**Background**

Vocational colleges that teach farm automation need a small four-wheel training rover with a five-axis arm that carries a soil-temperature probe. Students program it to drive between soil beds let into a classroom floor, look at the soil and take readings. Each college owns its rovers, and its own technicians repair them.

**Goals**

- Drive at 0.4 m/s on hard floor and turn on the spot.
- Reach 380 mm from the arm's shoulder to the probe's tip, with a payload of 50 g there.
- Push the probe with 12 N, and read 40 mm deep in loose potting soil level with the wheels.
- Show the probe's tip to a camera.
- Run for 1.5 hours at an average of 30 W.
- Stop wheels and arm with one push of a hand, while the computer stays on.
- Let a technician change the battery without opening the body, and every motor with ordinary hand tools.

**Constraints**

- 150 rovers a year. Works cost at most €1,500 each, with any tooling written off over two years.
- Without the arm, at most 350 × 350 mm in plan. At most 5 kg in all, and at least 10 mm clear under the body.
- It will be snatched up with one hand: 130 N.
- Dry rooms, 10 to 35 °C, with loose soil crumbs. No washing down.
- The course runs on a single-board computer of 85 × 56 mm, with holes at 58 × 49 mm, that takes 5 V and 6 W.
- The colleges' chargers give 24 V on a 5.5 × 2.5 mm barrel plug.
- The maker is a small builder of teaching equipment with a machine shop, an electronics bench and an assembly room. Local suppliers offer casting, moulding, printing, sheet work, coating, machining and circuit boards.

**Design reasoning**

**What the soil, the stretch and the hand ask**

Three cases size the rover.

- **Probing.** 12 N at the brief's full reach would ask 12 × 0.38 = 4.6 N m of the shoulder. So the arm probes close in, with the probe upright 116 mm ahead of the shoulder: 12 × 0.116 = 1.4 N m. The arm's own weight helps on the way down and leaves about 1.1.
- **Full stretch.** The links are 145, 115 and 57 mm, and the probe's tip stands 109 beyond them: 426 mm. The payload asks 0.05 × 9.81 × 0.426 = 0.21 N m. With the arm's weight I estimate 0.75.
- **Lifting.** 130 N on the rail that the hand grips. At the tail it would let the rover hang nose down and swing against the carrier's legs. So it stands across the computer's box, 17 mm ahead of the wheels' middle. Adding up the pieces puts the centre of mass about 21 ahead.

**Layouts weighed**

| Choice | Taken | Alternative | Why it loses |
|---|---|---|---|
| Steering | Skid steering, four driven wheels | Swivelling wheels | A 100 × 44 tyre swings a radius of 55 about its middle at 126 from the centre line. It would strike the side wall at 77. |
| Arm's base | Separate bearing; the servo only turns it | Arm straight on the servo's horn | Probing tilts the base with 12 × 0.14 = 1.7 N m. That is a couple of 140 N on a 12 mm screw circle, but 29 N on a 58 mm ball circle. |
| Servos | One large, four compact | Five large | Each large one weighs 39 g more. Three of them out on the arm add 0.27 N m at the shoulder, and they cost more. |
| Body | Folded sheet | Moulded shell | Two years are only 300 rovers to pay for the moulds. |

**Wheels that can always slip**

Tyres of 100 mm stand on a 184 mm wheelbase and a 252 mm track. The short wheelbase eases the scrub of a turn. If one wheel carries half of 43 N with a friction of 1, it slips at 43 / 2 × 0.05 = 1.1 N m. The gear motors are rated at 1.47, so grip sets the limit. At 105 rpm the rover makes 0.55 m/s, and about 0.51 on the pack's 11.1 V.

Each motor is held by a 3 mm angle bracket, screwed on under the floor. A 12 mm brass hexagon couples its D shaft to the wheel.

**Five axes against their servos**

| Axis | Needs, N m | Rated / peak, N m |
|---|---|---|
| Base | friction and acceleration only | 0.44 / 1.39 |
| Shoulder | 1.1 probing, 0.75 stretched | 1.57 / 4.9 |
| Elbow | about 0.35 stretched | 0.44 / 1.39 |
| Wrist pitch | about 0.14 stretched | 0.44 / 1.39 |
| Tool roll | little: the probe lies on the axis | 0.44 / 1.39 |

The servos have steel gears of 345:1 (shoulder) and 320:1. At shoulder, elbow and wrist pitch a fork holds both horn and idler, so the joint is carried on two sides.

The shoulder's horn cheek takes the whole torque. It is nylon, 5 thick and 20.6 deep at its root. At the peak that gives 4,900 / (5 × 20.6² / 6) = 14 MPa nominal, against about 45. A 3 mm radius eases the crotch.

**A base that turns with leads through it**

A sealed four-point bearing, 50 × 66 × 8, sits on top of a turned drum. The compact servo hangs below it. A rigid link would make servo and bearing fight over the axis, so a coupling with an acetal spider floats 0.5 mm each way.

Four leads pass the joint in rolling loops, in a well round the coupling: two servo ribbons, the camera's lead and the probe's. A nylon liner and a shroud keep them off screw heads and coupling. Ties at both ends of the loops take any pull.

The controller lets the base turn 110° each way. At 135° a lowered arm would strike the lifting rail's bracket; at 110° the arm's middle line stays 48 mm away from it.

**Power, and a stop that leaves the computer on**

A pack of 11.1 V and 5.2 Ah holds 58 Wh, or 1.9 hours at 30 W. It is strapped on top of a hatch under the floor. Its plug is within reach through the floor's window.

The motion board lies above. The stop button breaks the coil of a 30 A relay that feeds wheels and servos; the computer has its own feed. The relay then lays a resistor across the drive rail, which brakes the wheels. A charger on the board takes the colleges' 24 V.

The computer stands in a vented box, 20 mm above the deck.

**Pieces made without moulds**

| Pieces | Material | Process |
|---|---|---|
| Tray, deck, rear cover, bumper, pods, brackets, hatch, strap, box base, tool plate, drive dog | Aluminium 5052-H32, 1.5 to 3 mm | Laser cut, folded where needed |
| Drum, base plate, bearing ring, hub, disc, forearm link, probe holder, rail | Aluminium 6061-T6 | Turned, then milled or drilled as needed |
| Wrist holder | Aluminium 6061-T6 | Milled |
| Upper arm, dome, hood, cradle, box cover, clip, liner, bush, lamp box | PA12 | Powder printed |
| Wheel couplers | Brass C360 | Sawn hexagon, turned |
| Spider | Acetal | Milled |
| Horn washers | Stainless 304; steel DC01 | Laser cut |
| Probe tube; tip | Stainless 304; ABS | Sawn; turned |
| Lens; pads, gasket, collars | Acrylic; foam | Laser cut |
| Motion board | FR4, four layers | Etched, placed, soldered |

The cost aim decides this table: no piece needs a mould or die of its own, at most a drilling jig. Sheet pieces fold to an inside radius equal to their thickness, except the motor brackets at 4 mm. The hollow upper arm has two windows of 14 × 8 that let out the powder and later take the leads. The probe's tip is ABS because metal would lead the tube's heat to the sensor.

Wheels, motors, servos, bearing, pack, computer, camera, sensors, switches and connectors are bought.

**Building and mending it**

The bumper goes onto the tray first, then motors, side pods, board and rear cover. The arm is built and tested as a unit, and set on the loose deck with the computer box. The leads have slack for the deck to be held 100 mm up while they are plugged in. The lifting rail follows, with four screws through the deck into the tray. Wheels and battery come last.

For repair, four screws free the battery hatch and sixteen the deck, the lifting rail's four among them. Hex keys, a screwdriver, a 5.5 mm spanner and cutters for the cable ties do the work. The base servo lies deepest: the arm must come off its drum, and the well be opened.

**Check against the brief**

| Target | Verdict |
|---|---|
| 0.4 m/s; turn on the spot | Speed met, about 0.51. Turning to be tested. |
| 380 mm reach, 50 g | Reach met: 426 mm. Elbow 0.35 of 0.44 N m by estimate, without the wrist's brake and the guard; to be confirmed with them and the stronger servo. |
| 12 N push | To be tested. I estimate that the front wheels lift at about 15 N, so the controller stops at 12. |
| 40 mm in potting soil | To be tested. The arm's stroke goes 50 below the wheels. |
| Camera sees the tip | The tip is 10° off the lens's axis. To be tested with the guard on. |
| 1.5 h at 30 W | Met: 1.9 h from a full pack. The brakes draw current while open, and 1.5 h leaves 8 W for them: to be checked. |
| One stop, computer on | Wheels and computer: by the circuit, to be tried on the first board. Arm: missed in part, as it loses its drive but then sinks. |
| Battery and motors | Met: the battery comes out below with its hatch, and the deck stays on. The wheel motors need the deck off, to unplug them. |
| €1,500 | Not costed: prices for all pieces, brakes and guard included, assembly work and tooling must be added up before release. Served by no moulds, four equal motors and, once the elbow's is changed, three equal servos. The brakes come on top. |
| 350 × 350 mm | Met: 313 × 296. |
| 5 kg | To be weighed. The budget is 3.9 kg; adding up the pieces gives nearer 4.4. That leaves 0.6 for brakes, guard and stronger servo. |
| 10 mm clearance | Met: 14.5 under the strap's screws. |
| 130 N lift | To be tested. The rail, 146 long and 8 thick, sees 130 × 146 / 4 / 50.3 = 94 MPa of the 276 at which it yields. Its brackets' feet see 30 and the tray's lip 36, of 193. |
| Soil crumbs, 10 to 35 °C | To be tested. |
| Computer; 24 V charger | The computer's holes and the charger's plug fit. The computer's 6 W are met: the 5 V converter gives 3 A, of which the computer takes 1.2 and the rest at most 1.1. Charging is to be tried on the first board. |

These are the trade-offs I accept, except where I name a change that must come before release:

- No joint has a brake, so the arm sinks when the power goes, also at a stop. Shoulder, elbow and wrist pitch must get brakes that close whenever the servos lose power, and the elbow a stronger servo: its 0.09 N m to spare would carry only 80 g at the wrist, and rests on an estimate. Which brakes and servo hold the arm, and how the forks take them, is still to be worked out.
- The servos aren't sealed. That stays open until the test with soil crumbs: if any get in, the servos must have covers.
- Pulling out as hard as pushing in would ask 1.7 N m of the shoulder, just over its rating, and more with the weight of the brakes. So the controller must hold the pull lower; its limit is to be worked out once that weight is known.
- In firm soil only the 10 mm needle goes in.
- The probe has a round nose but no guard. It must get one that covers the needle while the arm travels, gives way to the soil and leaves the camera a slot to see the tip through. Its travel and spring are still to be worked out, and view, push and depth must be tested with it.
- Brakes and guard will draw the centre of mass some millimetres further ahead of the lifting rail. Until the brakes are in, a sinking arm can come down on the hand that lifts.
- The lamp's lens stands about 1 mm ahead of the bumper and, the arm apart, meets a flat wall first.

The model doesn't have the required changes yet: it lacks the brakes and the probe's guard, and still has the compact servo at the elbow.

design.py (build123d, millimetres) builds the pieces and their assembly, and ends with product, the parts list, where each made piece names the folder of its shop programs. Its other words: bodies: what moves as one, the first standing still; joins: how the copies of a body hold; joints: a tree, each at 0 in the pose drawn; rolls: how it runs on the floor; cables: drawn only; order: each copy with the way it comes from, and how far; show: about six seconds of the product at work; along: threaded on before the wire is fixed; digs: goes into the ground; yearly: how many are made in a year; spec: the ratings, loads, sizes and flows of such a product; drives: what moves each axis; tools: tool points with their payload. Part 1 of 3:

FILE: design.py
"""Four-wheel agricultural training rover with a five-axis probe arm. x runs to the rear."""
import math
from functools import cache
from itertools import pairwise

from build123d import *

UP = (Align.CENTER, Align.CENTER, Align.MIN)
DOWN = (Align.CENTER, Align.CENTER, Align.MAX)
CUT = Mode.SUBTRACT
SIDES = (-1, 1)


def both_sides(points):
    return [(x, side * y) for x, y in points for side in SIDES]


def corners(x, y):
    return both_sides([(-x, y), (x, y)])


def ring_of(diameter, start=45, count=4):
    turns = [math.radians(start + 360 * k / count) for k in range(count)]
    return [(diameter / 2 * math.cos(a), diameter / 2 * math.sin(a)) for a in turns]


# ---------------------------------------------------------------- sizes
THIN, SHEET, PLATE = 1.5, 2, 3  # sheet thicknesses; the inside bend radius is the thickness
CLEAR = {2: 2.2, 2.5: 2.7, 3: 3.4, 4: 4.5}  # clearance holes
CLINCH_HOLE = 4.2  # self-clinching M3 nuts and standoffs
LEAD_IN = 0.5

# Wheels
TYRE_D, TYRE_W, TYRE_EDGE, TREADS = 100, 44, 4, 24
RIM_D, RIM_SEAT, RIM_BORE, RIM_LIP, SPOKES = 78, 74, 71, 1.5, 7
WHEELBASE, WHEEL_IN = 184, 104  # WHEEL_IN: the tyre's inner face from the middle
AXLE_Z = TYRE_D / 2
HUB_START, HUB_FLOOR, HUB_SEAT = 26, 32, 35.5  # from the tyre's inner face

# Gear motor with 37 mm gearbox and 6 mm D shaft, its bracket and coupler
GEARBOX_D, GEARBOX_L, CAN_D, CAN_L, ENCODER_L = 37, 24, 35.8, 57, 8
SHAFT_D, SHAFT_FLAT, SHAFT_L, SHAFT_OFF = 6, 5.4, 21, 7
MOTOR_HOLES = ring_of(31, 30, 6)
MOTOR_SCREWS = [p for p in MOTOR_HOLES if abs(p[0]) > 1]
MOTOR_X, MOTOR_FACE = WHEELBASE / 2 - SHAFT_OFF, 99
BRACKET_W, BRACKET_TOP, BRACKET_FOOT, BRACKET_BEND = 40, 20, 63, 4
BRACKET_HOLES = [(x, -y) for x in (-15, 15) for y in (33, 57)]  # 30 x 24, from the gearbox's face
COUPLER_AF, COUPLER_L, COUPLER_BORE_L, COUPLER_SETS = 12, 30, 15, (5, 10.5)  # 12 mm wheel hexagon
COUPLER_BORE, COUPLER_END = SHAFT_D + 0.03, [(COUPLER_AF - 0.4, 0), (COUPLER_AF + 2, 1.2)]
COUPLER_Y = WHEEL_IN + HUB_FLOOR - COUPLER_L

# Tray
BELLY, DECK_TOP = 20, 84
FLOOR_TOP, DECK_UNDER = BELLY + SHEET, DECK_TOP - SHEET
WALL_OUT, DECK_HALF = 77, 88
WALL_IN = WALL_OUT - SHEET
BETWEEN = WALL_IN - 0.3  # half the width of what lies between the walls
LIP_HALF = WALL_IN - SHEET - 0.5  # and of what lies on the floor, clear of its bends
FLOOR_FRONT, FLOOR_REAR, DECK_FRONT, FLANGE_REAR = -122, 126, -141, 104
NOSE_TOP, NOSE_BROW, NOSE_TIP = 77.5, -149, (-151.5, 59)
EAR = [(107, 83), (116, 92), (149, 92), (160, 78), (160, 56)]
EAR_HOLES = [(137, 72), (149, 82)]
FLANGE_Y = 83
DECK_SCREWS = both_sides([(x, FLANGE_Y) for x in (-132, -80, -45, 45, 80)])
COVER_SCREWS = both_sides([(98.5, FLANGE_Y)])
BUMPER_POSTS = both_sides([(-132, 58)])
BUMPER_SCREWS, TAIL_SCREWS = both_sides([(-113, 20)]), both_sides([(118, 30)])
MOTOR_WINDOW, GROMMET_HOLE, GROMMET_Z = 39, 12, 64
COLLAR_D, COLLAR_BORE, COLLAR_T = 47, CAN_D - 0.6, 3  # foam that shuts a motor's window from inside
BRACKET_SCREWS = [(f * MOTOR_X + x, s * (MOTOR_FACE + y)) for f in SIDES for s in SIDES for x, y in BRACKET_HOLES]

# Deck, rear cover, bumper, side pods
DECK_REAR, WING_X, WING_Y = 92.5, 27, 110
SLOT_HALF, SLOT_DEEP = 53, 4
SPARE_HOLES = both_sides([(-123, 30), (-92, 30), (-22, 102), (22, 102)])
DUCT, DUCT_SIZE, DUCT_CORNER = (77, -49.5), (17, 15), 1.5
TAIL_X, TAIL_LIP, TAIL_HOLES = 130, 112, both_sides([(119, 27)])
STOP_AT, SWITCH_AT, CHARGE_AT = (0, 56), (50, 70), (-50, 70)  # y, z on the rear wall; the stop button has its middle to itself
STOP_NECK, STOP_KEY = 16, (1.6, 9.7)  # its lug's width and reach
JACK_NECK, JACK_FLATS, PANEL_PLAY = 12, 11, 0.2
LENS_L, LENS_W, LENS_T = 70, 6, 2
LAMP_SLOT, LAMP_STRIP, LAMP_LEDS, LAMP_PITCH = (64, 3), (70, 8, 0.5), 6, 11
LAMP_ROOM, LAMP_WALL = (71, 8.6, 3.5), 1.4
POD_Z, POD_H, POD_FOOT, POD_FLOOR = 55, 46, 42, (47, 20)
POD_EYE, POD_CROSS, SENSOR_PITCH = 7.5, (7, 23), 32
POD_SCREWS = corners(36, 13)  # x, z from the pod's middle

# Battery on its hatch, and the motion board above it
PACK_L, PACK_W, PACK_H = 112, 70, 20
PAD_T, PAD_SQUEEZE = 4, 1.4  # the pad is drawn free, and the strap presses the pack into it
TAB_X, TAB_W, TAB_H = PACK_L / 2 + 0.5, 30, 12  # two tabs of the floor stop the pack at its ends
WINDOW, HATCH, HATCH_CORNER = (2 * TAB_X + 4 * SHEET, 100), (129, 122), 5
GASKET_T, HATCH_GAP = 1.5, 1  # the gasket is drawn free; the hatch stops on four posts that stand so far out of the floor
HATCH_TOP = BELLY - HATCH_GAP
HATCH_SCREWS = corners(30, 56)
STRAP_W, STRAP_HALF, STRAP_SCREWS = 24, 49, both_sides([(0, 44)])
PACK_TOP = HATCH_TOP + PAD_T - PAD_SQUEEZE + PACK_H
BOARD, BOARD_T, BOARD_CORNER, BOARD_POST = (110, 142), 1.6, 3, 30
BOARD_Z = FLOOR_TOP + BOARD_POST
BOARD_SCREWS = corners(50, 66)
MOTOR_SOCKETS = [(-48, -36, 90), (-48, 36, 90), (48, -36, -90), (48, 36, -90)]  # x, y, turn
BRIDGE_FROM_SOCKET, BRIDGE = 16, (16, 17.2, 2.35)  # each motor's driver, in a MultiPowerSO-30 case
SERVO_SOCKETS = [(-48, y, 90) for y in (-14, 0, 14)]
SIGNAL_SOCKETS = [(48, -14, -90), (48, 0, -90), (48, 14, -90), (-38, -64, 0), (-48, -55.5, 90)]  # charger, switch, stop, lamp, probe
SENSOR_SOCKETS = [(18, -64, 0), (18, 62, 0)]
COMPUTER_SOCKET = (35, -58, 0)
PACK_SOCKET, THERMISTOR_SOCKET = (-26, 14, 0), (26, 10, 0)  # under the board, over the floor's window
XT_BODY, XH_FLAT = (15.6, 28, 8.2, 4), (7.4, 14, 6.1, 2.3)  # with their plugs in: width, length, height, length behind the pins
VH_PITCH, VH_H, XH_PITCH, XH_H, XT_PITCH = 3.96, 16.5, 2.5, 10, 7.2  # JST VH and XH headers with their plugs in, and XT60

# Computer box, and the lifting rail across it
BOX_X, BOX_SIZE, BOX_H, BOX_WALL, BOX_CORNER, BOX_POST = 18, 116, 36, 2, 6, 20
BOX_Z = DECK_TOP + BOX_POST
BOX_DISC, BOX_DISC_H = 86, 1.2
BOX_POSTS = [(-40, 0), (44, 0), (0, -52), (0, 52)]
BOX_SCREWS, BOX_BOSS = corners(50.5, 50.5), 9
BOX_DUCT = (44, -34)
PORT_WINDOW, PORT_Z = (55, 18), 19
COMPUTER, COMPUTER_X, COMPUTER_POST = (85, 56), -11, 8
COMPUTER_SCREWS = [(COMPUTER_X + 10 + x, y) for x, y in corners(29, 24.5)]  # 58 x 49 single-board computer
USB_AT = (COMPUTER_X + COMPUTER[0] / 2 - 11.2, COMPUTER[1] / 2 + 1.2, 1.6)  # mouth of its USB-C socket, over the board
HEADER, HEADER_Y = (50, 5, 8.5), -24.5  # its 40-way header
USB_SHELL, USB_GRIP = (8.3, 2.4, 6.6), (12, 6.4, 16)  # USB-C plug
VENTS, VENT_PITCH = 9, 7
RAIL_X, RAIL_Z, RAIL_D, RAIL_HALF, RAIL_THREAD = -17, 180, 8, 73, 9  # near the centre of mass, with room for fingers over the box
RAIL_FOOT, RAIL_FOOT_W = 15, 19
RAIL_HOLES = [(-4.5, 10), (4.5, 10)]  # from the bracket's upright, over the tray's flange
RAIL_SCREWS = [(RAIL_X + x, s * (RAIL_HALF + y)) for s in SIDES for x, y in RAIL_HOLES]

# Bus servos: length, width, thickness, axis from the end, horn height, diameter, screw circle, screw
COMPACT = dict(length=34, width=20, thick=23, end=9.5, rise=3.5, horn=16, circle=12, screw=2)  # Feetech HLS3915 class
LARGE = dict(length=45.2, width=24.7, thick=29, end=10.1, rise=3, horn=20, circle=14, screw=3)  # Feetech STS3250 class
COMPACT_TAIL, COMPACT_NOSE, LARGE_TAIL = both_sides([(-22.5, 8)]), both_sides([(7.5, 8)]), both_sides([(-29, 10.2)])  # M2 in both faces
COMPACT_PORTS, LARGE_PORTS = both_sides([(-15, 5.5)]), both_sides([(-14.5, 5)])  # two bus sockets in the idler's face
BUS_PLUG, BUS_DEEP, PLUG_GRIP = (9, 4.5, 6), 5, 0.04  # a socket is so much tighter than its plug
COMPACT_BACK = COMPACT["length"] - COMPACT["end"]
HORN_T, HORN_HUB, SERVO_SHAFT, CASE_THREAD = 2.9, (4, 1), 6, 5  # the hub stands on the horn, and is the pilot
FORK_PLAY = 0.6  # a fork is this much wider than horn and idler; the idler then slides out on its boss to meet the cheek

# Arm base; heights from the floor
BASE_X = -110
DRUM_D, DRUM_WALL, DRUM_ROUND, NECK_D, NECK_TOP, DRUM_FLOOR = 70, 3, 11, 46, 94, 97
DRUM_PILOT, DRUM_BORE, DRUM_MOUTH, DRUM_SCREWS = 20, 16, 25, ring_of(34)
FLANGE_D, FLANGE_UNDER, PLATE_UNDER, PLATE_TOP, FLANGE_SCREWS = 94, 144.5, 147, 150, ring_of(86)
WELL_D, WELL_UNDER, WELL_FLOOR, WELL_HOLE, WELL_HOLE_X = 60, 138, 139.5, 16, 19.8
LINER_TOP, SHROUD_BORE, SHROUD_D = 141.3, 20.2, 21.8  # the leads' smooth floor, over the servo's screw heads, and their inner wall
RING_D, RING_LIP, RING_TOP, RING_SCREWS = 78, 62, 160.5, ring_of(72.5, 0)
BEARING_BORE, BEARING_D, BEARING_W, BEARING_Z, BEARING_BALL = 50, 66, 8, 151, 4
BEARING_TOP = BEARING_Z + BEARING_W
HUB_COLLAR, HUB_UNDER, HUB_ROOM, HUB_SLOT, HUB_SLOT_X = 54, 148, 36, (15, 10), 12.5
# An Oldham coupling lets the servo give torque only: it floats 0.5 each way, along and across the axis
COUPLING_D, COUPLING_FLOAT, PIN_D, PIN_L, PIN_CIRCLE = 19, 0.5, 3, 6, 13
DOG_Z = WELL_UNDER + COMPACT["rise"]
DOG_PINS, HUB_PINS = ring_of(PIN_CIRCLE, 0, 2), ring_of(PIN_CIRCLE, 90, 2)
DISC_D, DISC_BORE, DISC_TOP, DISC_CIRCLE = 60, 32, 162, 43
DISC_SCREWS, DOME_PEGS = ring_of(DISC_CIRCLE, 0), ring_of(DISC_CIRCLE, 120, 3)[:2]
DOME_D, DOME_SKIRT, DOME_SEAT, DOME_SCREWS = 60, 1, 3, ring_of(DISC_CIRCLE, 30, 2) + ring_of(DISC_CIRCLE, 150, 2)
DOME_PLAY, DOME_WAY, DOME_WAY_X = 0.5, 10, 8.5
SPACER, SPACER_HOLE = (5, 4), 5.3  # metal sleeves under the servo's screws, set in epoxy
PEG_D, PEG_HOLE = 2.8, 3  # printed locating pegs

YAW, LEAN, RISE, DIP = 4.5, 50, 22, 1
SHOULDER, SERVO_SLANT = (-24, 191), 34
UPPER_L, FORE_L, WRIST_L = 145, 115, 57
HORN_CHEEK, IDLER_CHEEK = (5, 13, 10.3), (3, 11.5, 8)  # the shoulder's fork: thickness, radius, half depth at the root; the horn's cheek takes all the torque
CROTCH, CROTCH_R, CHEEK_ROUND, BOSS_R = 17, 3, 1.5, 11.3
SHOULDER_IN = LARGE["thick"] / 2 + LARGE["rise"]
ELBOW_IN, ELBOW_R, YOKE_T, YOKE_WEB = COMPACT["thick"] / 2 + COMPACT["rise"], 10, 2.5, (14.5, 21, 9.4)  # web: from, to, depth
ARM_WALL, ARM_PORT, ARM_PORTS = 2.5, (14, 8), (48, 96)  # lead windows on the far side
ARM_ROWS = [  # along the arm, near face, far face, half depth, corner
    (CROTCH, -22.5, 21.1, 10.8, 2.5), (25, -19.8, 17, 11.5, 3.5), (36, -14, 10, 12.3, 4.5), (50, -12, 6, 12.5, 5),
    (68, -13, 2.5, 12, 5), (86, -14.5, -1, 11.5, 4.5), (104, -16, -4.5, 10.7, 4), (122, -17.5, -7, 10, 3)]
WASHER_D, WASHER_BORE, WASHER_T, WASHER_SUNK = 20, 7, 1, 0.5
WASHER_SEATS = SHOULDER_IN + HORN_CHEEK[0] - WASHER_SUNK, SHOULDER_IN + FORK_PLAY + IDLER_CHEEK[0] - WASHER_SUNK  # near, far
ELBOW_WASHER = (17, 5)
HOOD_HALF, HOOD_TOP, HOOD_TAIL, HOOD_SKIRT, HOOD_PLAY = 13, 12.5, 39, 8, 0.7
SERVO_GAP, EARS_FROM = COMPACT["thick"] + 0.1, 20  # between the walls that hold a servo's tail; where they begin, behind its sockets
LINK_D, LINK_FLANGE, LINK_CORNER, LINK_EARS = 11, 2, 1, COMPACT_BACK - EARS_FROM
LINK_BORE, LINK_MOUTH, LINK_END, LINK_FLAT, LINK_FLAT_L = 5, 6, 10, 0.4, 5
CLIP_AT, CLIP_L, CLIP_SEAT, CLIP_D, CLIP_WAY = 16, 11, 7.5, 18.4, 16  # the lug under the link, from the servo's end
CLIP_ARC, CLIP_WAY_ARC, CLIP_SCREW = (174, 326), (182, 274), 300  # degrees round the link: 180 is its far side, 270 its underside
HOLDER_ROOM, HOLDER_TO, HOLDER_HALF, HOLDER_TOP, HOLDER_UNDER, HOLDER_CORNER = 28, 38, 13.5, 12, 11, 3.5  # behind the wrist axis
HOLDER_SET = (HOLDER_ROOM + HOLDER_TO) / 2
LINK_L = FORE_L - COMPACT_BACK - HOLDER_ROOM
WRIST_WEB, WRIST_BACK, WRIST_H = 22, 7.5, 21
CRADLE_FACE = WRIST_L - COMPACT["rise"] - COMPACT["thick"]
CRADLE_HALF, CRADLE_FOOT, CRADLE_CORNER, CRADLE_SLOT = 17, 3, (-37, 25), ((-36.5, -15.5), 8, 3)
CRADLE_BLOCK, CRADLE_WING, CRADLE_PEGS = 12, 2.5, both_sides([(7, 6)])
TOOL_W, TOOL_TOP, TOOL_UNDER, TOOL_CORNER = 28, 29, 14, 6
CAMERA, CAMERA_Z, CAMERA_LENS = (20, 15, 5), 18, (9, 17, 15.5)  # lens: diameter, reach, height
CAMERA_SCREWS, CAMERA_PORT, CAMERA_PLUG = [(-7, 13.5), (7, 22.5)], 20, (7, 3, 4.5)
SOCKET_D, SOCKET_L = 20, 11  # the probe holder
SOCKET_SCREWS, SOCKET_SEAT, SOCKET_SINK, SOCKET_PILOT = ring_of(14, 0), 7.5, 4.2, 1.5
SOCKET_BORE, SOCKET_WAY, SOCKET_LEAD, SOCKET_TURN = 4, 3, 5.5, 225  # the lead's way to the probe's plug
PROBE_PLUG = (5, 6, 6.5, 16)  # M5 sensor connector: thread, its length, diameter and length with the plug on
PROBE_D, PROBE_WALL, TUBE_L, TIP_L, TIP_D = 8, 0.5, 65, 20, 3
SPIGOT_D, SPIGOT_L = 6.9, 10  # glued in the tube
NEEDLE_D, NEEDLE_L, NEEDLE_OUT = 2, 25, 10  # the sensor is the probe's round-nosed point; the plastic tip keeps the tube's heat from it
TIP_X = PLATE + SOCKET_L + TUBE_L + TIP_L + NEEDLE_OUT

# Guards and ties of the leads
BUSH_WALL = 0.8
TIE_W, TIE_T, TIE_HEAD, TIE_BRIDGE = 2.5, 1, (4.7, 5, 3.6), 1.6  # cable tie 2.5 x 100; the saddle's bridge that it passes under
TIE_MOUNT, TIE_HOLE = (19, 4.6), 3
DECK_TIE_SIZE, WELL_TIE_SIZE, ARM_TIE_SIZE, WRIST_TIE_SIZE, TOOL_TIE_SIZE = (12.6, 3.4), (7.6, 3.6), (7.6, 2.9), (5, 2.6), (3.1, 2.5)  # a bundle's width and height
LINE_SOCKET, LINE_SOCKET_DEEP = (DECK_TIE_SIZE[0], 5, 12), 3.5  # where the camera's lead parts, under the deck
DECK_TIE = Location(Plane((-84.5, 0, DECK_UNDER - TIE_MOUNT[1]), (1, 0, 0), (0, 0, -1)))
SOCKET_TIE = Location(Plane((26, -22, DECK_UNDER - TIE_MOUNT[1]), (0, 1, 0), (0, 0, -1)))
WELL_TIE = Location(Plane((24, 0, 133.5), (0, 0, -1), (-1, 0, 0)))
HUB_TIE = Location(Plane((SHROUD_D / 2, 0, 154), (0, 0, 1), (1, 0, 0)))
ARM_TIE = Location(Plane((30.5, 19.5, -4), (1, 0, 0), (0, 1, 0)))
WRIST_TIE = Location(Plane((-31, 13, -16.6), (1, 0, 0), (0, 0, -1)))
TOOL_TIE = Location(Plane((-TOOL_W / 2, -3, PLATE / 2), (0, -1, 0), (-1, 0, 0)))

# ---------------------------------------------------------------- frames
BASE = Pos(BASE_X, 0, 0)
TURRET = BASE * Rot(0, 0, YAW)
SHOULDER_AT = Pos(SHOULDER[0], 0, SHOULDER[1])
ACROSS = Rot(90, 0, 0)  # a servo's horn on the near side
SHOULDER_SERVO = SHOULDER_AT * Rot(0, 180 + SERVO_SLANT, 0) * ACROSS
UPPER = TURRET * SHOULDER_AT * Rot(0, -LEAN, 0)
ELBOW = UPPER * Pos(UPPER_L, 0, 0)
FORE = ELBOW * Rot(0, LEAN + RISE, 0)
FORE_END = FORE * Pos(-FORE_L, 0, 0)
WRIST = FORE_END * Rot(0, -RISE - DIP, 0)
ALONG_PROBE = Location(Plane((0, 0, 0), (0, -1, 0), (-1, 0, 0)))  # z forward, y up
TOOL = WRIST * Pos(-WRIST_L, 0, 0) * ALONG_PROBE
ROLL_SERVO = Pos(-CRADLE_FACE - COMPACT["thick"] / 2, 0, 0) * ALONG_PROBE  # its tail stands out on the far side
BOX = Pos(BOX_X, 0, BOX_Z)
WHEELS = [(f, s) for f in SIDES for s in SIDES]  # front near, front far, rear near, rear far
AXLES = [Location(Plane((f * WHEELBASE / 2, s * MOTOR_FACE, AXLE_Z), (0, 0, f * s), (0, s, 0))) for f, s in WHEELS]
PODS = [Rot(0, 0, turn) * Pos(0, WALL_OUT, POD_Z) for turn in (180, 0)]
BROW = Vector(NOSE_BROW, 0, NOSE_TOP) - Vector(NOSE_TIP[0], 0, NOSE_TIP[1])
FACE = Location(Plane(Vector(NOSE_BROW, 0, NOSE_TOP) - BROW / 2, (0, -1, 0), (-BROW.Z, 0, BROW.X)))  # the bumper's face


def facing(point, way):
    return Location(Plane(point, z_dir=way))


def on_tail(y, z):
    return Location(Plane((TAIL_X, y, z), (0, 1, 0), (1, 0, 0)))


def folded(plane, points, t, radius=None):
    """The section of a bent sheet: points run along one face, and the metal lies to their left."""
    radius = radius or t
    p = [Vector(point) for point in points]
    ways = [(b - a).normalized() for a, b in zip(p, p[1:])]
    left = [Vector(-w.Y, w.X) for w in ways]
    q = [v + (a + b) * t / (1 + a.dot(b)) for v, a, b in zip(p, left[:1] + left, left + left[-1:])]
    with BuildSketch(plane) as section:
        Polygon(*p, *q[::-1], align=None)
        for k in range(1, len(p) - 1):
            inner, outer = (q[k], p[k]) if ways[k - 1].cross(ways[k]).Z > 0 else (p[k], q[k])
            fillet(section.vertices().sort_by_distance(inner)[0], radius)
            fillet(section.vertices().sort_by_distance(outer)[0], radius + t)
    return section.sketch


def turned(points):
    """The half section of a round piece, from (diameter, height) pairs."""
    with BuildSketch(Plane.XZ) as section:
        Polygon(*[(d / 2, z) for d, z in points], align=None)
    return section.sketch


def circles(plane, points, diameter):
    with BuildSketch(plane) as sketch:
        with Locations(*points):
            Circle(diameter / 2)
    return sketch.sketch


def tie_saddle(size, high):
    """A block for a bundle to lie on, with the tunnel for its tie."""
    with BuildPart() as saddle:
        Box(6, size[0] - 1, high, align=DOWN)
        with Locations((0, 0, -TIE_BRIDGE)):
            Box(TIE_W + 1, size[0], TIE_T + 0.6, align=DOWN, mode=CUT)
    return saddle.part


def tie_tongue(size, long):
    """A tongue for a bundle to lie on, with a lip that keeps its tie on."""
    with BuildPart() as tongue:
        with BuildSketch(Plane.XZ):
            lip, under = TIE_W / 2 + 0.4, -TIE_BRIDGE - TIE_T
            Polygon((-long, 0), (-long, -TIE_BRIDGE), (lip, -TIE_BRIDGE), (lip, under), (lip + 1.2, under), (lip + 1.2, 0), align=None)
        extrude(amount=(size[0] - 1) / 2, both=True)
    return tongue.part


# ---------------------------------------------------------------- chassis
def make_tray():
    low, high = BELLY + 2 * SHEET, DECK_UNDER - 2 * SHEET  # where the wall's bends end
    with BuildPart() as tray:
        floor = folded(Plane.YZ.offset(FLOOR_FRONT), [(-WALL_OUT, AXLE_Z), (-WALL_OUT, BELLY), (WALL_OUT, BELLY), (WALL_OUT, AXLE_Z)], SHEET)
        extrude(floor, FLOOR_REAR - FLOOR_FRONT, dir=(1, 0, 0))
        flange = folded(Plane.YZ.offset(DECK_FRONT), [(DECK_HALF, DECK_UNDER), (WALL_IN, DECK_UNDER), (WALL_IN, high - 2)], SHEET)
        extrude(flange, FLANGE_REAR - DECK_FRONT, dir=(1, 0, 0))
        with BuildSketch(Plane.XZ.offset(-WALL_OUT)):
            relief = [(FLANGE_REAR, high - 2), (EAR[0][0], high - 2)]
            Polygon((FLOOR_REAR, low), *EAR[::-1], *relief[::-1], (DECK_FRONT, high - 2), (NOSE_BROW, high - 2), NOSE_TIP, (FLOOR_FRONT, low), align=None)
            fillet([v for v in vertices() if v.X > EAR[0][0] and v.Y > low], 6)
            fillet([v for v in vertices() if v.X <= NOSE_BROW], 2)
        extrude(amount=SHEET)
        mirror(about=Plane.XZ)
        with BuildSketch(Plane.XZ):
            with Locations((-MOTOR_X, AXLE_Z), (MOTOR_X, AXLE_Z)):
                Circle(MOTOR_WINDOW / 2)
            with Locations((0, GROMMET_Z)):
                Circle(GROMMET_HOLE / 2)
            with Locations(*[(x, POD_Z + z) for x, z in POD_SCREWS]):
                Circle(CLINCH_HOLE / 2)
            with Locations(*EAR_HOLES):
                Circle(CLEAR[3] / 2)
        extrude(amount=WALL_OUT, both=True, mode=CUT)
        with BuildSketch(Plane.XY.offset(BELLY)):
            RectangleRounded(*WINDOW, 1.5)
            with Locations(*BRACKET_SCREWS, *HATCH_SCREWS):
                Circle(CLINCH_HOLE / 2)
            with Locations(*BOARD_SCREWS, *BUMPER_SCREWS, *TAIL_SCREWS):
                Circle(CLEAR[3] / 2)
        extrude(amount=SHEET, mode=CUT)
        for plane in (Plane.XZ, Plane.XZ.rotated((0, 0, 180))):  # the pack's end stops, folded up out of the window
            extrude(folded(plane, [(TAB_X, BELLY + TAB_H), (TAB_X, BELLY), (WINDOW[0] / 2 + SHEET, BELLY)], SHEET), TAB_W / 2, both=True)
        fillet([e for e in tray.edges().filter_by(Axis.X) if abs(e.center().Z - BELLY - TAB_H) < 0.01], 2)
        extrude(circles(Plane.XY.offset(DECK_UNDER), DECK_SCREWS + COVER_SCREWS + RAIL_SCREWS, CLINCH_HOLE), -SHEET, mode=CUT)
    return tray.part


def make_deck():
    with BuildPart() as deck:
        with BuildSketch():
            with Locations(((DECK_FRONT + DECK_REAR) / 2, 0)):
                Rectangle(DECK_REAR - DECK_FRONT, 2 * DECK_HALF)
            Rectangle(2 * WING_X, 2 * WING_Y)
            fillet(vertices(), 2)
            with Locations((DECK_FRONT, 0)):
                RectangleRounded(2 * SLOT_DEEP, 2 * SLOT_HALF, 1, mode=CUT)
            with Locations(DUCT):
                RectangleRounded(*DUCT_SIZE, DUCT_CORNER, mode=CUT)
            with Locations(*DECK_SCREWS, *RAIL_SCREWS, *BUMPER_POSTS, *SPARE_HOLES, *[(BOX_X + x, y) for x, y in BOX_POSTS]):
                Circle(CLEAR[3] / 2, mode=CUT)
            with Locations((BASE_X, 0)):
                Circle(DRUM_PILOT / 2 + 0.15, mode=CUT)
                with Locations(*DRUM_SCREWS):
                    Circle(CLEAR[4] / 2, mode=CUT)
        extrude(amount=SHEET)
    return deck.part


def make_rear_cover():
    front = DECK_REAR + 0.5
    with BuildPart() as cover:
        extrude(folded(Plane.XZ, [(TAIL_LIP, FLOOR_TOP), (TAIL_X, FLOOR_TOP), (TAIL_X, DECK_TOP), (front, DECK_TOP)], SHEET), BETWEEN, both=True)
        with BuildSketch(Plane.XY.offset(DECK_UNDER)):
            with Locations(((front + FLANGE_REAR) / 2, 0)):
                RectangleRounded(FLANGE_REAR - front, 2 * DECK_HALF, 2)
        extrude(amount=SHEET)
        with Locations(*[(TAIL_X, side * (LIP_HALF + 2), FLOOR_TOP) for side in SIDES]):
            Box(40, 4, 14, mode=CUT)
        extrude(circles(Plane.XY.offset(DECK_UNDER), COVER_SCREWS + TAIL_HOLES, CLEAR[3]), SHEET, mode=CUT)
        extrude(circles(Plane.XY.offset(FLOOR_TOP), TAIL_SCREWS, CLINCH_HOLE), SHEET, mode=CUT)
        with BuildSketch(Plane.YZ.offset(TAIL_X)):
            with Locations(CHARGE_AT):  # M12 barrel socket, held by its two flats
                Circle((JACK_NECK + PANEL_PLAY) / 2)
                Rectangle(2 * JACK_NECK, JACK_FLATS + PANEL_PLAY, mode=Mode.INTERSECT)
            with Locations(STOP_AT):  # 16 mm stop button, with the notch for its lug
                Circle((STOP_NECK + PANEL_PLAY) / 2)
                Rectangle(STOP_KEY[1] + PANEL_PLAY, STOP_KEY[0] + 2 * PANEL_PLAY, align=(Align.MIN, Align.CENTER))
            with Locations(SWITCH_AT):
                Rectangle(19.4, 13)  # 21 x 15 rocker switch
        extrude(amount=-SHEET, mode=CUT)
    return cover.part


def make_bumper():
    back, lip, chin = BUMPER_POSTS[0][0] + 6, BUMPER_SCREWS[0][0] + 6, (FLOOR_FRONT + THIN, FLOOR_TOP)
    slope = math.degrees(math.atan2(NOSE_TIP[1] - chin[1], chin[0] - NOSE_TIP[0]))
    with BuildPart() as bumper:
        extrude(folded(Plane.XZ, [(back, NOSE_TOP), (NOSE_BROW, NOSE_TOP), NOSE_TIP, chin, (lip, FLOOR_TOP)], THIN), BETWEEN, both=True)
        with Locations(*[Location((chin[0], side * (LIP_HALF + 2), FLOOR_TOP), (0, slope, 0)) for side in SIDES]):
            with Locations((14, 0, 0)):
                Box(40, 4, 40, mode=CUT)
        with BuildSketch(Plane.XY.offset(NOSE_TOP)):
            with Locations((back, 0)):
                RectangleRounded(2 * (back - DECK_FRONT - SLOT_DEEP + 1), 2 * SLOT_HALF, 2)
            with Locations(*BUMPER_POSTS):
                Circle(CLINCH_HOLE / 2)
        extrude(amount=-THIN, mode=CUT)
        extrude(circles(Plane.XY.offset(FLOOR_TOP), BUMPER_SCREWS, CLINCH_HOLE), THIN, mode=CUT)
        with BuildSketch(Plane(FACE)):
            SlotOverall(*LAMP_SLOT)  # the lamp shines through it
        extrude(amount=-THIN, mode=CUT)
    return bumper.part


def make_lamp_lens():
    with BuildPart() as lens:
        with BuildSketch():
            RectangleRounded(LENS_L, LENS_W, 1.5)
        extrude(amount=LENS_T)
    return lens.part


def make_lamp_box():
    """White reflector behind the bumper's slot. The strip sticks to its floor and faces the lens."""
    long, wide, deep = LAMP_ROOM
    with BuildPart() as box:
        with BuildSketch():
            RectangleRounded(long + 2 * LAMP_WALL, wide + 2 * LAMP_WALL, LAMP_WALL)
        extrude(amount=-deep - LAMP_WALL)
        Box(long, wide, deep, align=DOWN, mode=CUT)
        with Locations((long / 2, 0, 0)):
            Box(4 * LAMP_WALL, 5, deep, align=DOWN, mode=CUT)  # for the leads
    return box.part


def make_side_pod():
    deep = WING_Y - WALL_OUT
    with BuildPart() as pod:
        inner = WING_X - THIN
        outline = [(-POD_FOOT, 0), (-inner, 0), (-inner, deep - THIN), (inner, deep - THIN), (inner, 0), (POD_FOOT, 0)]
        extrude(folded(Plane.XY, outline, THIN), POD_H / 2, both=True)
        under = -POD_H / 2 - 2 * THIN
        extrude(folded(Plane.YZ, [(deep - POD_FLOOR[1], under), (deep, under), (deep, 0)], THIN), POD_FLOOR[0] / 2, both=True)
        with BuildSketch(Plane.XZ):
            Circle(POD_EYE / 2)
            with Locations(*POD_SCREWS, (-SENSOR_PITCH / 2, 0), (SENSOR_PITCH / 2, 0)):
                Circle(CLEAR[3] / 2)
            with PolarLocations(sum(POD_CROSS) / 2, 4, 45):
                SlotOverall(POD_CROSS[1] - POD_CROSS[0], THIN)
        extrude(amount=-deep, mode=CUT)
    return pod.part


def make_motor_bracket():
    foot = BELLY - AXLE_Z
    with BuildPart() as bracket:
        extrude(folded(Plane.YZ, [(0, BRACKET_TOP), (0, foot), (-BRACKET_FOOT, foot)], PLATE, BRACKET_BEND), BRACKET_W / 2, both=True)
        with BuildSketch(Plane.XZ):
            SlotCenterToCenter(2 * SHAFT_OFF, 12.4)  # takes the shaft's boss on either hand
            with Locations(*[(y, x) for x, y in MOTOR_SCREWS]):
                Circle(CLEAR[3] / 2)
        extrude(amount=-PLATE, mode=CUT)
        extrude(circles(Plane.XY.offset(foot), BRACKET_HOLES, CLEAR[3]), -PLATE, mode=CUT)
        fillet(bracket.edges().filter_by(Axis.Y).group_by(Axis.Z)[-1], 5)
        fillet(bracket.edges().filter_by(Axis.Z).group_by(Axis.Y)[0], 1.5)
    return bracket.part


def make_wheel_coupler():
    with BuildPart() as coupler:
        with BuildSketch():
            RegularPolygon(COUPLER_AF / 2, 6, major_radius=False)
        extrude(amount=COUPLER_L)
        revolve(turned([(0, 0), *COUPLER_END, *[(d, COUPLER_L - z) for d, z in COUPLER_END[::-1]], (0, COUPLER_L)]), Axis.Z, mode=Mode.INTERSECT)
        bore = [(COUPLER_BORE + 2 * LEAD_IN, 0), (COUPLER_BORE, LEAD_IN), (COUPLER_BORE, COUPLER_BORE_L + 0.6), (4, COUPLER_BORE_L + 1.2), (4, COUPLER_L)]  # M4 for the wheel
        revolve(turned([(0, 0), *bore, (0, COUPLER_L)]), Axis.Z, mode=CUT)
        extrude(circles(Plane.XZ, [(0, z) for z in COUPLER_SETS], 3), -COUPLER_AF, mode=CUT)  # M3 set screws
    return coupler.part


def make_motor_collar():
    with BuildPart() as collar:
        with BuildSketch():
            Circle(COLLAR_D / 2)
            Circle(COLLAR_BORE / 2, mode=CUT)
        extrude(amount=COLLAR_T)
    return collar.part


def make_hatch():
    with BuildPart() as hatch:
        with BuildSketch():
            RectangleRounded(*HATCH, HATCH_CORNER)
            with Locations(*HATCH_SCREWS):
                Circle(CLEAR[3] / 2, mode=CUT)
            with Locations(*STRAP_SCREWS):
                Circle(CLINCH_HOLE / 2, mode=CUT)
        extrude(amount=SHEET)
    return hatch.part


def make_hatch_gasket():
    with BuildPart() as gasket:
        with BuildSketch():
            RectangleRounded(*HATCH, HATCH_CORNER)
            RectangleRounded(*WINDOW, 1.5, mode=CUT)
            with Locations(*HATCH_SCREWS):
                Circle(CLINCH_HOLE / 2 + 0.4, mode=CUT)
        extrude(amount=GASKET_T)
    return gasket.part


def make_pack_pad():
    with BuildPart() as pad:
        with BuildSketch():
            RectangleRounded(PACK_L - 12, PACK_W - 10, 4)
        extrude(amount=PAD_T)
    return pad.part


def make_pack_strap():
    half, top = PACK_W / 2 + 0.3, PACK_TOP - HATCH_TOP
    with BuildPart() as strap:
        extrude(folded(Plane.YZ, [(-STRAP_HALF, 0), (-half, 0), (-half, top), (half, top), (half, 0), (STRAP_HALF, 0)], THIN), STRAP_W / 2, both=True)
        extrude(circles(Plane.XY, STRAP_SCREWS, CLEAR[3]), THIN, mode=CUT)
    return strap.part


def make_motion_board():
    with BuildPart() as board:
        with BuildSketch():
            RectangleRounded(*BOARD, BOARD_CORNER)
            with Locations(*BOARD_SCREWS):
                Circle(3.2 / 2, mode=CUT)
            for spots, ways, pitch, hole in ((MOTOR_SOCKETS, 6, VH_PITCH, 1.7), (SERVO_SOCKETS, 3, VH_PITCH, 1.7), ([COMPUTER_SOCKET], 4, VH_PITCH, 1.7), ([PACK_SOCKET], 2, XT_PITCH, 2.7)):
                with Locations(*[Location((x, y), turn) for x, y, turn in spots]):
                    with GridLocations(pitch, 0, ways, 1):
                        Circle(hole / 2, mode=CUT)
        extrude(amount=BOARD_T)
    return board.part


def make_box_base():
    size = BOX_SIZE - 2 * BOX_WALL - 0.6
    with BuildPart() as base:
        with BuildSketch():
            RectangleRounded(size, size, BOX_CORNER - BOX_WALL)
            with Locations(*BOX_POSTS, *BOX_SCREWS):
                Circle(CLEAR[3] / 2, mode=CUT)
            with Locations(*COMPUTER_SCREWS):
                Circle(CLEAR[2.5] / 2, mode=CUT)
            with Locations(BOX_DUCT):
                RectangleRounded(*DUCT_SIZE, DUCT_CORNER, rotation=90, mode=CUT)
            with GridLocations(VENT_PITCH, 0, VENTS, 1):
                SlotOverall(34, 3, rotation=90, mode=CUT)
        extrude(amount=SHEET)
    return base.part


def make_box_cover():
    with BuildPart() as cover:
        with BuildSketch():
            RectangleRounded(BOX_SIZE, BOX_SIZE, BOX_CORNER)
        extrude(amount=BOX_H)
        fillet(cover.edges().group_by(Axis.Z)[-1], 2.5)
        with Locations((0, 0, BOX_H)):
            Cylinder(BOX_DISC / 2, BOX_DISC_H, align=UP)
        chamfer(cover.edges().group_by(Axis.Z)[-1], 0.8)
        with BuildSketch():
            RectangleRounded(BOX_SIZE - 2 * BOX_WALL, BOX_SIZE - 2 * BOX_WALL, BOX_CORNER - BOX_WALL)
        extrude(amount=BOX_H - BOX_WALL, mode=CUT)
        with Locations((0, 0, BOX_H - BOX_WALL)):
            Cylinder(BOX_DISC / 2 - BOX_WALL, BOX_DISC_H, align=UP, mode=CUT)
        with BuildSketch(Plane.XY.offset(SHEET)):
            with Locations(*[(x + math.copysign(1, x), y + math.copysign(1, y)) for x, y in BOX_SCREWS]):
                RectangleRounded(BOX_BOSS + 1, BOX_BOSS + 1, 4)
        extrude(amount=BOX_H - SHEET - 1)
        extrude(circles(Plane.XY.offset(SHEET), BOX_SCREWS, 4), 7, mode=CUT)  # M3 heat-set inserts
        with BuildSketch(Plane.YZ.offset(-BOX_SIZE / 2)):
            with Locations((0, PORT_Z)):
                RectangleRounded(*PORT_WINDOW, 2)
        extrude(amount=BOX_WALL, mode=CUT)
        with BuildSketch(Plane.YZ.offset(BOX_SIZE / 2)):
            with Locations((0, BOX_H / 2 + 2)):
                with GridLocations(VENT_PITCH, 0, VENTS, 1):
                    SlotOverall(18, 3, rotation=90)
        extrude(amount=-BOX_WALL, mode=CUT)
    return cover.part


def make_rail():
    with BuildPart() as rail:
        Cylinder(RAIL_D / 2, 2 * RAIL_HALF, align=UP)
        chamfer(rail.edges().filter_by(GeomType.CIRCLE), LEAD_IN)
        with Locations((0, 0, 0), (0, 0, 2 * RAIL_HALF - RAIL_THREAD)):
            Cylinder(1.5, RAIL_THREAD, align=UP, mode=CUT)  # M3
    return rail.part


def make_rail_bracket():
    high = RAIL_Z - DECK_TOP
    with BuildPart() as bracket:
        extrude(folded(Plane.YZ, [(0, 10), (0, 0), (RAIL_FOOT, 0)], PLATE), RAIL_FOOT_W / 2, both=True)
        with BuildSketch(Plane.XZ):
            Polygon((-RAIL_FOOT_W / 2, 10), (RAIL_FOOT_W / 2, 10), (4.5, high), (-4.5, high), align=None)
            with Locations((0, high)):
                Circle(4.5)
                Circle(CLEAR[3] / 2, mode=CUT)
        extrude(amount=-PLATE)
        extrude(circles(Plane.XY, RAIL_HOLES, CLEAR[3]), PLATE, mode=CUT)
    return bracket.part


# ---------------------------------------------------------------- arm
DRUM_ROOM = DRUM_D - 2 * DRUM_WALL
DRUM_OUTSIDE = [(DRUM_PILOT - 2 * LEAD_IN, DECK_UNDER), (DRUM_PILOT, DECK_UNDER + LEAD_IN), (DRUM_PILOT, DECK_TOP), (NECK_D, DECK_TOP), (NECK_D, NECK_TOP),
                (DRUM_D, NECK_TOP), (DRUM_D, FLANGE_UNDER), (FLANGE_D, FLANGE_UNDER), (FLANGE_D, PLATE_UNDER)]
DRUM_INSIDE = [(DRUM_ROOM + 2 * LEAD_IN, PLATE_UNDER), (DRUM_ROOM, PLATE_UNDER - LEAD_IN), (DRUM_ROOM, DRUM_FLOOR), (DRUM_MOUTH, DRUM_FLOOR),
               (DRUM_BORE, DRUM_FLOOR - 0.3 * (DRUM_MOUTH - DRUM_BORE)), (DRUM_BORE, DECK_UNDER)]


def make_base_drum():
    with BuildPart() as drum:
        with BuildSketch(Plane.XZ) as section:
            Polygon(*[(d / 2, z) for d, z in DRUM_OUTSIDE + DRUM_INSIDE], align=None)
            fillet(section.vertices().sort_by_distance((DRUM_D / 2, NECK_TOP))[0], DRUM_ROUND)
            fillet(section.vertices().sort_by_distance((DRUM_ROOM / 2, DRUM_FLOOR))[0], DRUM_ROUND - DRUM_WALL)
        revolve(axis=Axis.Z)
        extrude(circles(Plane.XY.offset(DECK_TOP), DRUM_SCREWS, 4), DRUM_FLOOR - DECK_TOP, mode=CUT)  # M4
        extrude(circles(Plane.XY.offset(FLANGE_UNDER), FLANGE_SCREWS, CLEAR[3]), PLATE_UNDER - FLANGE_UNDER, mode=CUT)
    return drum.part


HORN_HOLE = COMPACT["horn"] + 1
PLATE_BELOW = [(DRUM_ROOM - 1.1, WELL_UNDER), (DRUM_ROOM - 0.1, WELL_UNDER + LEAD_IN), (DRUM_ROOM - 0.1, PLATE_UNDER), (FLANGE_D, PLATE_UNDER)]
PLATE_ABOVE = [(FLANGE_D, PLATE_TOP - LEAD_IN), (FLANGE_D - 2 * LEAD_IN, PLATE_TOP), (BEARING_D - 0.1, PLATE_TOP), (BEARING_D - 0.1, BEARING_Z - 0.2), (BEARING_D - 0.5, BEARING_Z)]
PLATE_INSIDE = [(RING_LIP, BEARING_Z), (WELL_D, BEARING_Z - 1.5), (WELL_D, WELL_FLOOR), (HORN_HOLE, WELL_FLOOR), (HORN_HOLE, WELL_UNDER)]
SINK_D, SMALL_SINK_D = 6.8, 4.5  # ISO 10642 M3 and M2


def make_base_plate():
    with BuildPart() as plate:
        revolve(turned(PLATE_BELOW + PLATE_ABOVE + PLATE_INSIDE), Axis.Z)
        extrude(circles(Plane.XY.offset(PLATE_UNDER), FLANGE_SCREWS, CLEAR[3]), PLATE_TOP - PLATE_UNDER, mode=CUT)
        with Locations(*[facing((x, y, PLATE_UNDER), (0, 0, -1)) for x, y in RING_SCREWS]):
            CounterSinkHole(CLEAR[3] / 2, SINK_D / 2, PLATE_TOP - PLATE_UNDER, 90)
        extrude(circles(Plane.XY.offset(WELL_UNDER), COMPACT_TAIL + COMPACT_NOSE, CLEAR[2]), WELL_FLOOR - WELL_UNDER, mode=CUT)
        extrude(circles(Plane.XY.offset(WELL_UNDER), [(WELL_HOLE_X, 0)], WELL_HOLE), WELL_FLOOR - WELL_UNDER, mode=CUT)
    return plate.part


RING_FOOT = PLATE_TOP + 0.2  # short of the plate, so that the ring clamps the outer race
RING_OUTSIDE = [(RING_D, RING_FOOT), (RING_D, RING_TOP - 0.8), (RING_D - 1.6, RING_TOP)]
RING_INSIDE = [(RING_LIP, RING_TOP), (RING_LIP, BEARING_TOP), (BEARING_D + 0.02, BEARING_TOP), (BEARING_D + 0.02, RING_FOOT + 0.3), (BEARING_D + 0.6, RING_FOOT)]
RING_THREAD = 6.8


def make_bearing_ring():
    with BuildPart() as ring:
        revolve(turned(RING_OUTSIDE + RING_INSIDE), Axis.Z)
        extrude(circles(Plane.XY.offset(RING_FOOT), RING_SCREWS, 3), RING_THREAD, mode=CUT)  # M3
    return ring.part


HUB_TOP = BEARING_TOP - 0.2  # short of the disc, so that the disc clamps the inner ring
HUB_OUTSIDE = [(HUB_COLLAR, HUB_UNDER), (HUB_COLLAR, BEARING_Z), (BEARING_BORE - 0.02, BEARING_Z), (BEARING_BORE - 0.02, HUB_TOP - LEAD_IN), (BEARING_BORE - 1, HUB_TOP)]
HUB_INSIDE = [(HUB_ROOM + 2 * LEAD_IN, HUB_TOP), (HUB_ROOM, HUB_TOP - LEAD_IN), (HUB_ROOM, BEARING_Z)]
PIN_HOLE, PILOT_HOLE, SPIDER_SLOT = PIN_D - 0.02, HORN_HUB[0] + 0.1, PIN_D + 0.02


def make_turntable_hub():
    with BuildPart() as hub:
        revolve(turned([(0, HUB_UNDER), *HUB_OUTSIDE, *HUB_INSIDE, (0, BEARING_Z)]), Axis.Z)
        with BuildSketch(Plane.XY.offset(HUB_UNDER)):
            with Locations((HUB_SLOT_X, 0)):
                SlotOverall(*HUB_SLOT, rotation=90)  # the leads pass it with their plugs on
            with Locations(*HUB_PINS):
                Circle(PIN_HOLE / 2)
        extrude(amount=BEARING_Z - HUB_UNDER, mode=CUT)
        extrude(circles(Plane.XY.offset(HUB_UNDER), DISC_SCREWS + DOME_SCREWS, 3), HUB_TOP - HUB_UNDER, mode=CUT)  # M3
    return hub.part


def make_drive_dog():
    with BuildPart() as dog:
        with BuildSketch():
            Circle(COUPLING_D / 2)
            Circle(PILOT_HOLE / 2, mode=CUT)
            with Locations(*DOG_PINS):
                Circle(PIN_HOLE / 2, mode=CUT)
        extrude(amount=PLATE)
        with Locations(*[(x, y, PLATE) for x, y in ring_of(COMPACT["circle"])]):
            CounterSinkHole(CLEAR[2] / 2, SMALL_SINK_D / 2, PLATE, 90)
    return dog.part


def make_spider():
    with BuildPart() as spider:
        with BuildSketch():
            Circle(COUPLING_D / 2)
            with PolarLocations(COUPLING_D / 2, 4):
                SlotCenterToCenter(COUPLING_D - PIN_CIRCLE + 2 * COUPLING_FLOAT, SPIDER_SLOT, mode=CUT)
        extrude(amount=PLATE)
    return spider.part


def make_hub_bush():
    """Lines the hub's slot, holds the leads above it, and shrouds the coupling under it."""
    long, wide = (size - 0.2 for size in HUB_SLOT)
    with BuildPart() as bush:
        with BuildSketch(Plane.XY.offset(HUB_UNDER)):
            with Locations((HUB_SLOT_X, 0)):
                SlotOverall(long, wide, rotation=90)
        extrude(amount=BEARING_Z - HUB_UNDER + 0.2)
        with BuildSketch(Plane.XY.offset(HUB_UNDER)):
            with Locations((HUB_SLOT_X, 0)):
                SlotOverall(long - 2 * BUSH_WALL, wide - 2 * BUSH_WALL, rotation=90)
            Circle(SHROUD_D / 2, mode=CUT)
        extrude(amount=2 * PLATE, mode=CUT)
        with BuildSketch(Plane.XY.offset(HUB_UNDER)):
            Circle(SHROUD_D / 2)
            Circle(SHROUD_BORE / 2, mode=CUT)
        extrude(amount=LINER_TOP + 0.5 - HUB_UNDER)
        with Locations(HUB_TIE):
            add(tie_tongue(WELL_TIE_SIZE, HUB_TIE.position.Z - HUB_UNDER - 1))
    return bush.part


def make_well_liner():
    """Floors the well, lines the leads' hole, and holds them under it."""
    bush, under = WELL_HOLE - 0.4, WELL_UNDER - LEAD_IN
    with BuildPart() as liner:
        with BuildSketch(Plane.XY.offset(WELL_FLOOR)):
            Circle(WELL_D / 2 - 0.25)
            Circle(SHROUD_BORE / 2, mode=CUT)
            with Locations(*COMPACT_TAIL, *COMPACT_NOSE):
                Circle(2.3, mode=CUT)  # the screws' heads lie just under its face
        extrude(amount=LINER_TOP - WELL_FLOOR)
        extrude(circles(Plane.XY.offset(WELL_FLOOR), [(WELL_HOLE_X, 0)], bush), under - WELL_FLOOR)
        with BuildSketch(Plane.XY.offset(under)):
            with Locations((WELL_HOLE_X, 0)):
                Circle(bush / 2 - BUSH_WALL)
            Rectangle(2 * WELL_TIE.position.X, WELL_D, mode=Mode.INTERSECT)
        extrude(amount=LINER_TOP - under, mode=CUT)
        fillet(liner.faces().sort_by(Axis.Z)[-1].inner_wires().sort_by(Axis.X)[-1].edges(), BUSH_WALL)
        with Locations(WELL_TIE):
            add(tie_tongue(WELL_TIE_SIZE, WELL_UNDER - WELL_TIE.position.Z))
    return liner.part

DISC_OUTSIDE = [(HUB_ROOM - 0.7, HUB_TOP - 1.5), (HUB_ROOM - 0.1, HUB_TOP - 1.2), (HUB_ROOM - 0.1, BEARING_TOP), (HUB_COLLAR, BEARING_TOP),
                (HUB_COLLAR, BEARING_TOP + 0.5), (DISC_D, BEARING_TOP + 0.5), (DISC_D, DISC_TOP)]
DISC_INSIDE = [(DISC_BORE + 2 * LEAD_IN, DISC_TOP), (DISC_BORE, DISC_TOP - LEAD_IN), (DISC_BORE, HUB_TOP - 1.5)]


def make_turntable_disc():
    with BuildPart() as disc:
        revolve(turned(DISC_OUTSIDE + DISC_INSIDE), Axis.Z)
        with Locations(*[(x, y, DISC_TOP) for x, y in DISC_SCREWS]):
            CounterSinkHole(CLEAR[3] / 2, SINK_D / 2, DISC_TOP - BEARING_TOP, 90)
        extrude(circles(Plane.XY.offset(BEARING_TOP), DOME_SCREWS, CLEAR[3]), DISC_TOP - BEARING_TOP, mode=CUT)
        extrude(circles(Plane.XY.offset(BEARING_TOP), DOME_PEGS, PEG_HOLE), DISC_TOP - BEARING_TOP, mode=CUT)
    return disc.part


DOME_CHEEK, DOME_GRIP = SHOULDER_IN - 1, LARGE["thick"] / 2 + SPACER[1]  # beside the fork; under the servo screws' heads


def make_dome():
    radius, middle = DOME_D / 2 - 0.5, DISC_TOP + DOME_SKIRT
    servo = Plane(SHOULDER_SERVO)
    with BuildPart() as dome:
        with BuildSketch(Plane.XZ):
            with BuildLine():
                Polyline((0, middle + radius), (0, DISC_TOP), (radius, DISC_TOP), (radius, middle))
                CenterArc((0, middle), radius, 0, 90)
            make_face()
        revolve(axis=Axis.Z)
        with BuildSketch(servo):  # the servo's pocket
            with Locations((LARGE["end"] - LARGE["length"] - 0.3, 0)):
                RectangleRounded(LARGE["length"] + 20, LARGE["width"] + 0.5, 2, align=(Align.MIN, Align.CENTER))
        extrude(amount=LARGE["thick"] / 2 + DOME_PLAY, both=True, mode=CUT)
        with Locations(*[SHOULDER_SERVO * Pos(x, y, LARGE["thick"] / 2) for x, y in LARGE_TAIL]):  # the case lies against two ramped pads
            Cone(SPACER_HOLE / 2 + 1, SPACER_HOLE / 2 + 1 + DOME_PLAY, DOME_PLAY, align=UP)
        extrude(circles(servo, [(0, 0)], LARGE["horn"] + 2), DOME_CHEEK, both=True, mode=CUT)
        with BuildSketch(Plane.XZ.offset(HUB_SLOT[0] / 2)):  # the leads' way out on the far side
            with Locations((DOME_WAY_X, DISC_TOP)):
                RectangleRounded(DOME_WAY, 2 * DOME_WAY, 2)
        extrude(amount=-DOME_D, mode=CUT)
        with BuildSketch(servo):  # open over the servo's sockets
            with Locations((LARGE_PORTS[0][0] - BUS_PLUG[1], 0)):
                RectangleRounded(-LARGE_PORTS[0][0], LARGE["width"] - 3, 2, align=(Align.MIN, Align.CENTER))
        extrude(amount=-DOME_D, mode=CUT)
        for side, (_, reach, _) in ((1, HORN_CHEEK), (-1, IDLER_CHEEK)):
            extrude(circles(servo.offset(side * DOME_CHEEK), [(0, 0)], 2 * reach + 3), side * DOME_D, mode=CUT)
        extrude(circles(servo, LARGE_TAIL, SPACER_HOLE), DOME_D, both=True, mode=CUT)  # four spacers are screwed tight to the case, and bond here without play
        extrude(circles(Plane.XY.offset(DISC_TOP), DOME_SCREWS, CLEAR[3]), DOME_SEAT, mode=CUT)
        extrude(circles(Plane.XY.offset(DISC_TOP + DOME_SEAT), DOME_SCREWS, 6.2), DOME_D, mode=CUT)
        extrude(circles(Plane.XY.offset(DISC_TOP), DOME_PEGS, PEG_D), -2)
        chamfer(dome.edges().group_by(Axis.Z)[0], LEAD_IN)
    return dome.part


def arm_sections(rows, wall):
    sections = []
    for along, near, far, half, corner in rows:
        with BuildSketch(Plane.YZ.offset(along)) as section:
            with Locations(((near + far) / 2, 0)):
                RectangleRounded(far - near - 2 * wall, 2 * (half - wall), corner - wall)
        sections.append(section.sketch)
    return sections


def cheek(plane, radius, outline, thick, holes, clear):
    """One side of the elbow's yoke, from its inner face outward. Its edge is chamfered to lead the horn in."""
    with BuildPart() as side:
        with BuildSketch(plane):
            Circle(radius)
            Polygon(*outline, align=None)
        extrude(amount=thick)
        chamfer(side.faces().sort_by(Axis(plane.origin, plane.z_dir))[0].edges(), LEAD_IN)
        extrude(circles(plane, holes, clear), thick, mode=CUT)
    return side.part


def shoulder_cheek(thick, radius, root, boss):
    """One side of the shoulder's fork, with its inner face on z = 0. A ramp leads the horn in, and a radius runs into the crotch."""
    turn = math.atan2(root, CROTCH) + math.acos(radius / math.hypot(root, CROTCH))  # where its flanks leave the round end
    flank = [(radius * math.cos(turn), radius * math.sin(turn)), (CROTCH, root)]
    with BuildPart() as side:
        with BuildSketch(Plane.XY.offset(-CROTCH_R)):
            Circle(radius)
            Polygon(*[(x, -y) for x, y in flank], *flank[::-1], align=None)
        extrude(amount=CROTCH_R + thick)
        if boss:  # a rounded edge, and a ring round the washer
            fillet(side.edges().group_by(Axis.Z)[-1].sort_by(Axis.X)[:-1], CHEEK_ROUND)
            extrude(circles(Plane.XY.offset(thick), [(0, 0)], 2 * BOSS_R), WASHER_T - WASHER_SUNK)
        with BuildSketch(Plane.XZ) as gap:
            Polygon((-radius - 3 * LEAD_IN, 2 * LEAD_IN), (-radius - 3 * LEAD_IN, -2 * CROTCH_R), (CROTCH, -2 * CROTCH_R), (CROTCH, 0), (3 * LEAD_IN - radius, 0), align=None)
            fillet(gap.vertices().sort_by_distance((CROTCH, 0))[0], CROTCH_R)
        extrude(amount=2 * radius, both=True, mode=CUT)
        extrude(circles(Plane.XY.offset(thick - WASHER_SUNK), [(0, 0)], WASHER_D + 0.5), WASHER_T, mode=CUT)
        extrude(circles(Plane.XY, ring_of(LARGE["circle"]), CLEAR[3]), thick, mode=CUT)
    return side.part


def make_upper_arm():
    web_from, web_to, web_deep = YOKE_WEB
    body_end, far_in = ARM_ROWS[-1][0] - UPPER_L - 3, ELBOW_IN + FORK_PLAY
    with BuildPart() as arm:
        loft(arm_sections(ARM_ROWS, 0))
        for side, inner, size in ((-1, SHOULDER_IN, HORN_CHEEK), (1, SHOULDER_IN + FORK_PLAY, IDLER_CHEEK)):
            with Locations(Plane((0, side * inner, 0), (1, 0, 0), (0, side, 0))):
                add(shoulder_cheek(*size, boss=side < 0))
        near = [(0, ELBOW_R), (body_end, ELBOW_R), (body_end, -ELBOW_R), (0, -ELBOW_R)]
        far = [(-2, 9.7), (-web_to, web_deep), (-web_to, 0), (-5, -8.5)]
        for side, inner, outline in ((-1, ELBOW_IN, near), (1, far_in, far)):  # the elbow's yoke
            face = Plane((UPPER_L, side * inner, 0), (1, 0, 0), (0, side, 0))
            add(cheek(face, ELBOW_R, outline, YOKE_T, ring_of(COMPACT["circle"]), CLEAR[2] + 0.2))
        for axis, inner, mouth in ((0, SHOULDER_IN, -HORN_CHEEK[1]), (UPPER_L, ELBOW_IN, ELBOW_R)):  # a horn's hub runs up its groove and stops on the axis
            with BuildSketch(Plane.XZ.offset(inner)):
                SlotCenterPoint((axis + mouth / 2, 0), (axis, 0), HORN_HUB[0] + 0.2)
            extrude(amount=HORN_HUB[1] + 0.2, mode=CUT)
        extrude(circles(Plane.XZ.offset(ELBOW_IN), [(UPPER_L, 0)], HORN_HUB[0] + 0.2), YOKE_T, mode=CUT)
        with BuildSketch(Plane.XY):
            with Locations((UPPER_L, 0)):
                Polygon((-web_from, far_in + LEAD_IN), (-web_to, far_in + LEAD_IN), (-web_to - 6, 2.5), (-web_to - 15, -7), (-web_to - 15, -ELBOW_IN - LEAD_IN),
                        (-web_from, -ELBOW_IN - LEAD_IN), align=None)
        extrude(amount=-web_deep)
        with BuildSketch(Plane.XY):
            with Locations((UPPER_L - web_to, 0)):
                Polygon((1, 2.5), (-6, 2.5), (-15, -7), (-15, -14), (1, -14), align=None)  # haunch on the web
        extrude(amount=4, taper=45)
        with Locations((UPPER_L, 0, -web_deep)):  # bed for the hood's tail when the elbow is straight
            Box(2 * (HOOD_TAIL + 2.5), 2 * (HOOD_HALF + HOOD_PLAY), HOOD_TOP, align=DOWN, mode=CUT)
        with BuildSketch(Plane.XZ.offset(HOOD_HALF + HOOD_PLAY)):
            with Locations((UPPER_L, 0)):
                Polygon((-COMPACT["end"], HOOD_PLAY + 2 - HOOD_SKIRT), (-HOOD_TAIL - 2.5, HOOD_PLAY - HOOD_SKIRT), (-HOOD_TAIL - 2.5, -HOOD_TOP), (-COMPACT["end"], -HOOD_TOP), align=None)
        extrude(amount=COMPACT["thick"] / 2 - HOOD_HALF - 2 * HOOD_PLAY, mode=CUT)
        with Locations(ARM_TIE):
            add(tie_saddle(ARM_TIE_SIZE, 9))
        loft(arm_sections(ARM_ROWS[1:-1], ARM_WALL), mode=CUT)
        for along, y in zip(ARM_PORTS, (-2, -10)):
            with BuildSketch(Plane.XZ.offset(-y)):
                with Locations((along, 0)):
                    SlotOverall(*ARM_PORT)
            extrude(amount=-20, mode=CUT)
    return arm.part


def horn_washer(outer, bore, size):
    """Spreads the horn screws' pull over a printed cheek."""
    with BuildPart() as washer:
        with BuildSketch():
            Circle(outer / 2)
            Circle(bore / 2, mode=CUT)
            with Locations(*ring_of(size["circle"])):
                Circle(size["screw"] / 2 + 0.1, mode=CUT)
        extrude(amount=WASHER_T)
    return washer.part


def make_hub_washer():
    return horn_washer(WASHER_D, WASHER_BORE, LARGE)


def make_elbow_washer():
    return horn_washer(*ELBOW_WASHER, COMPACT)
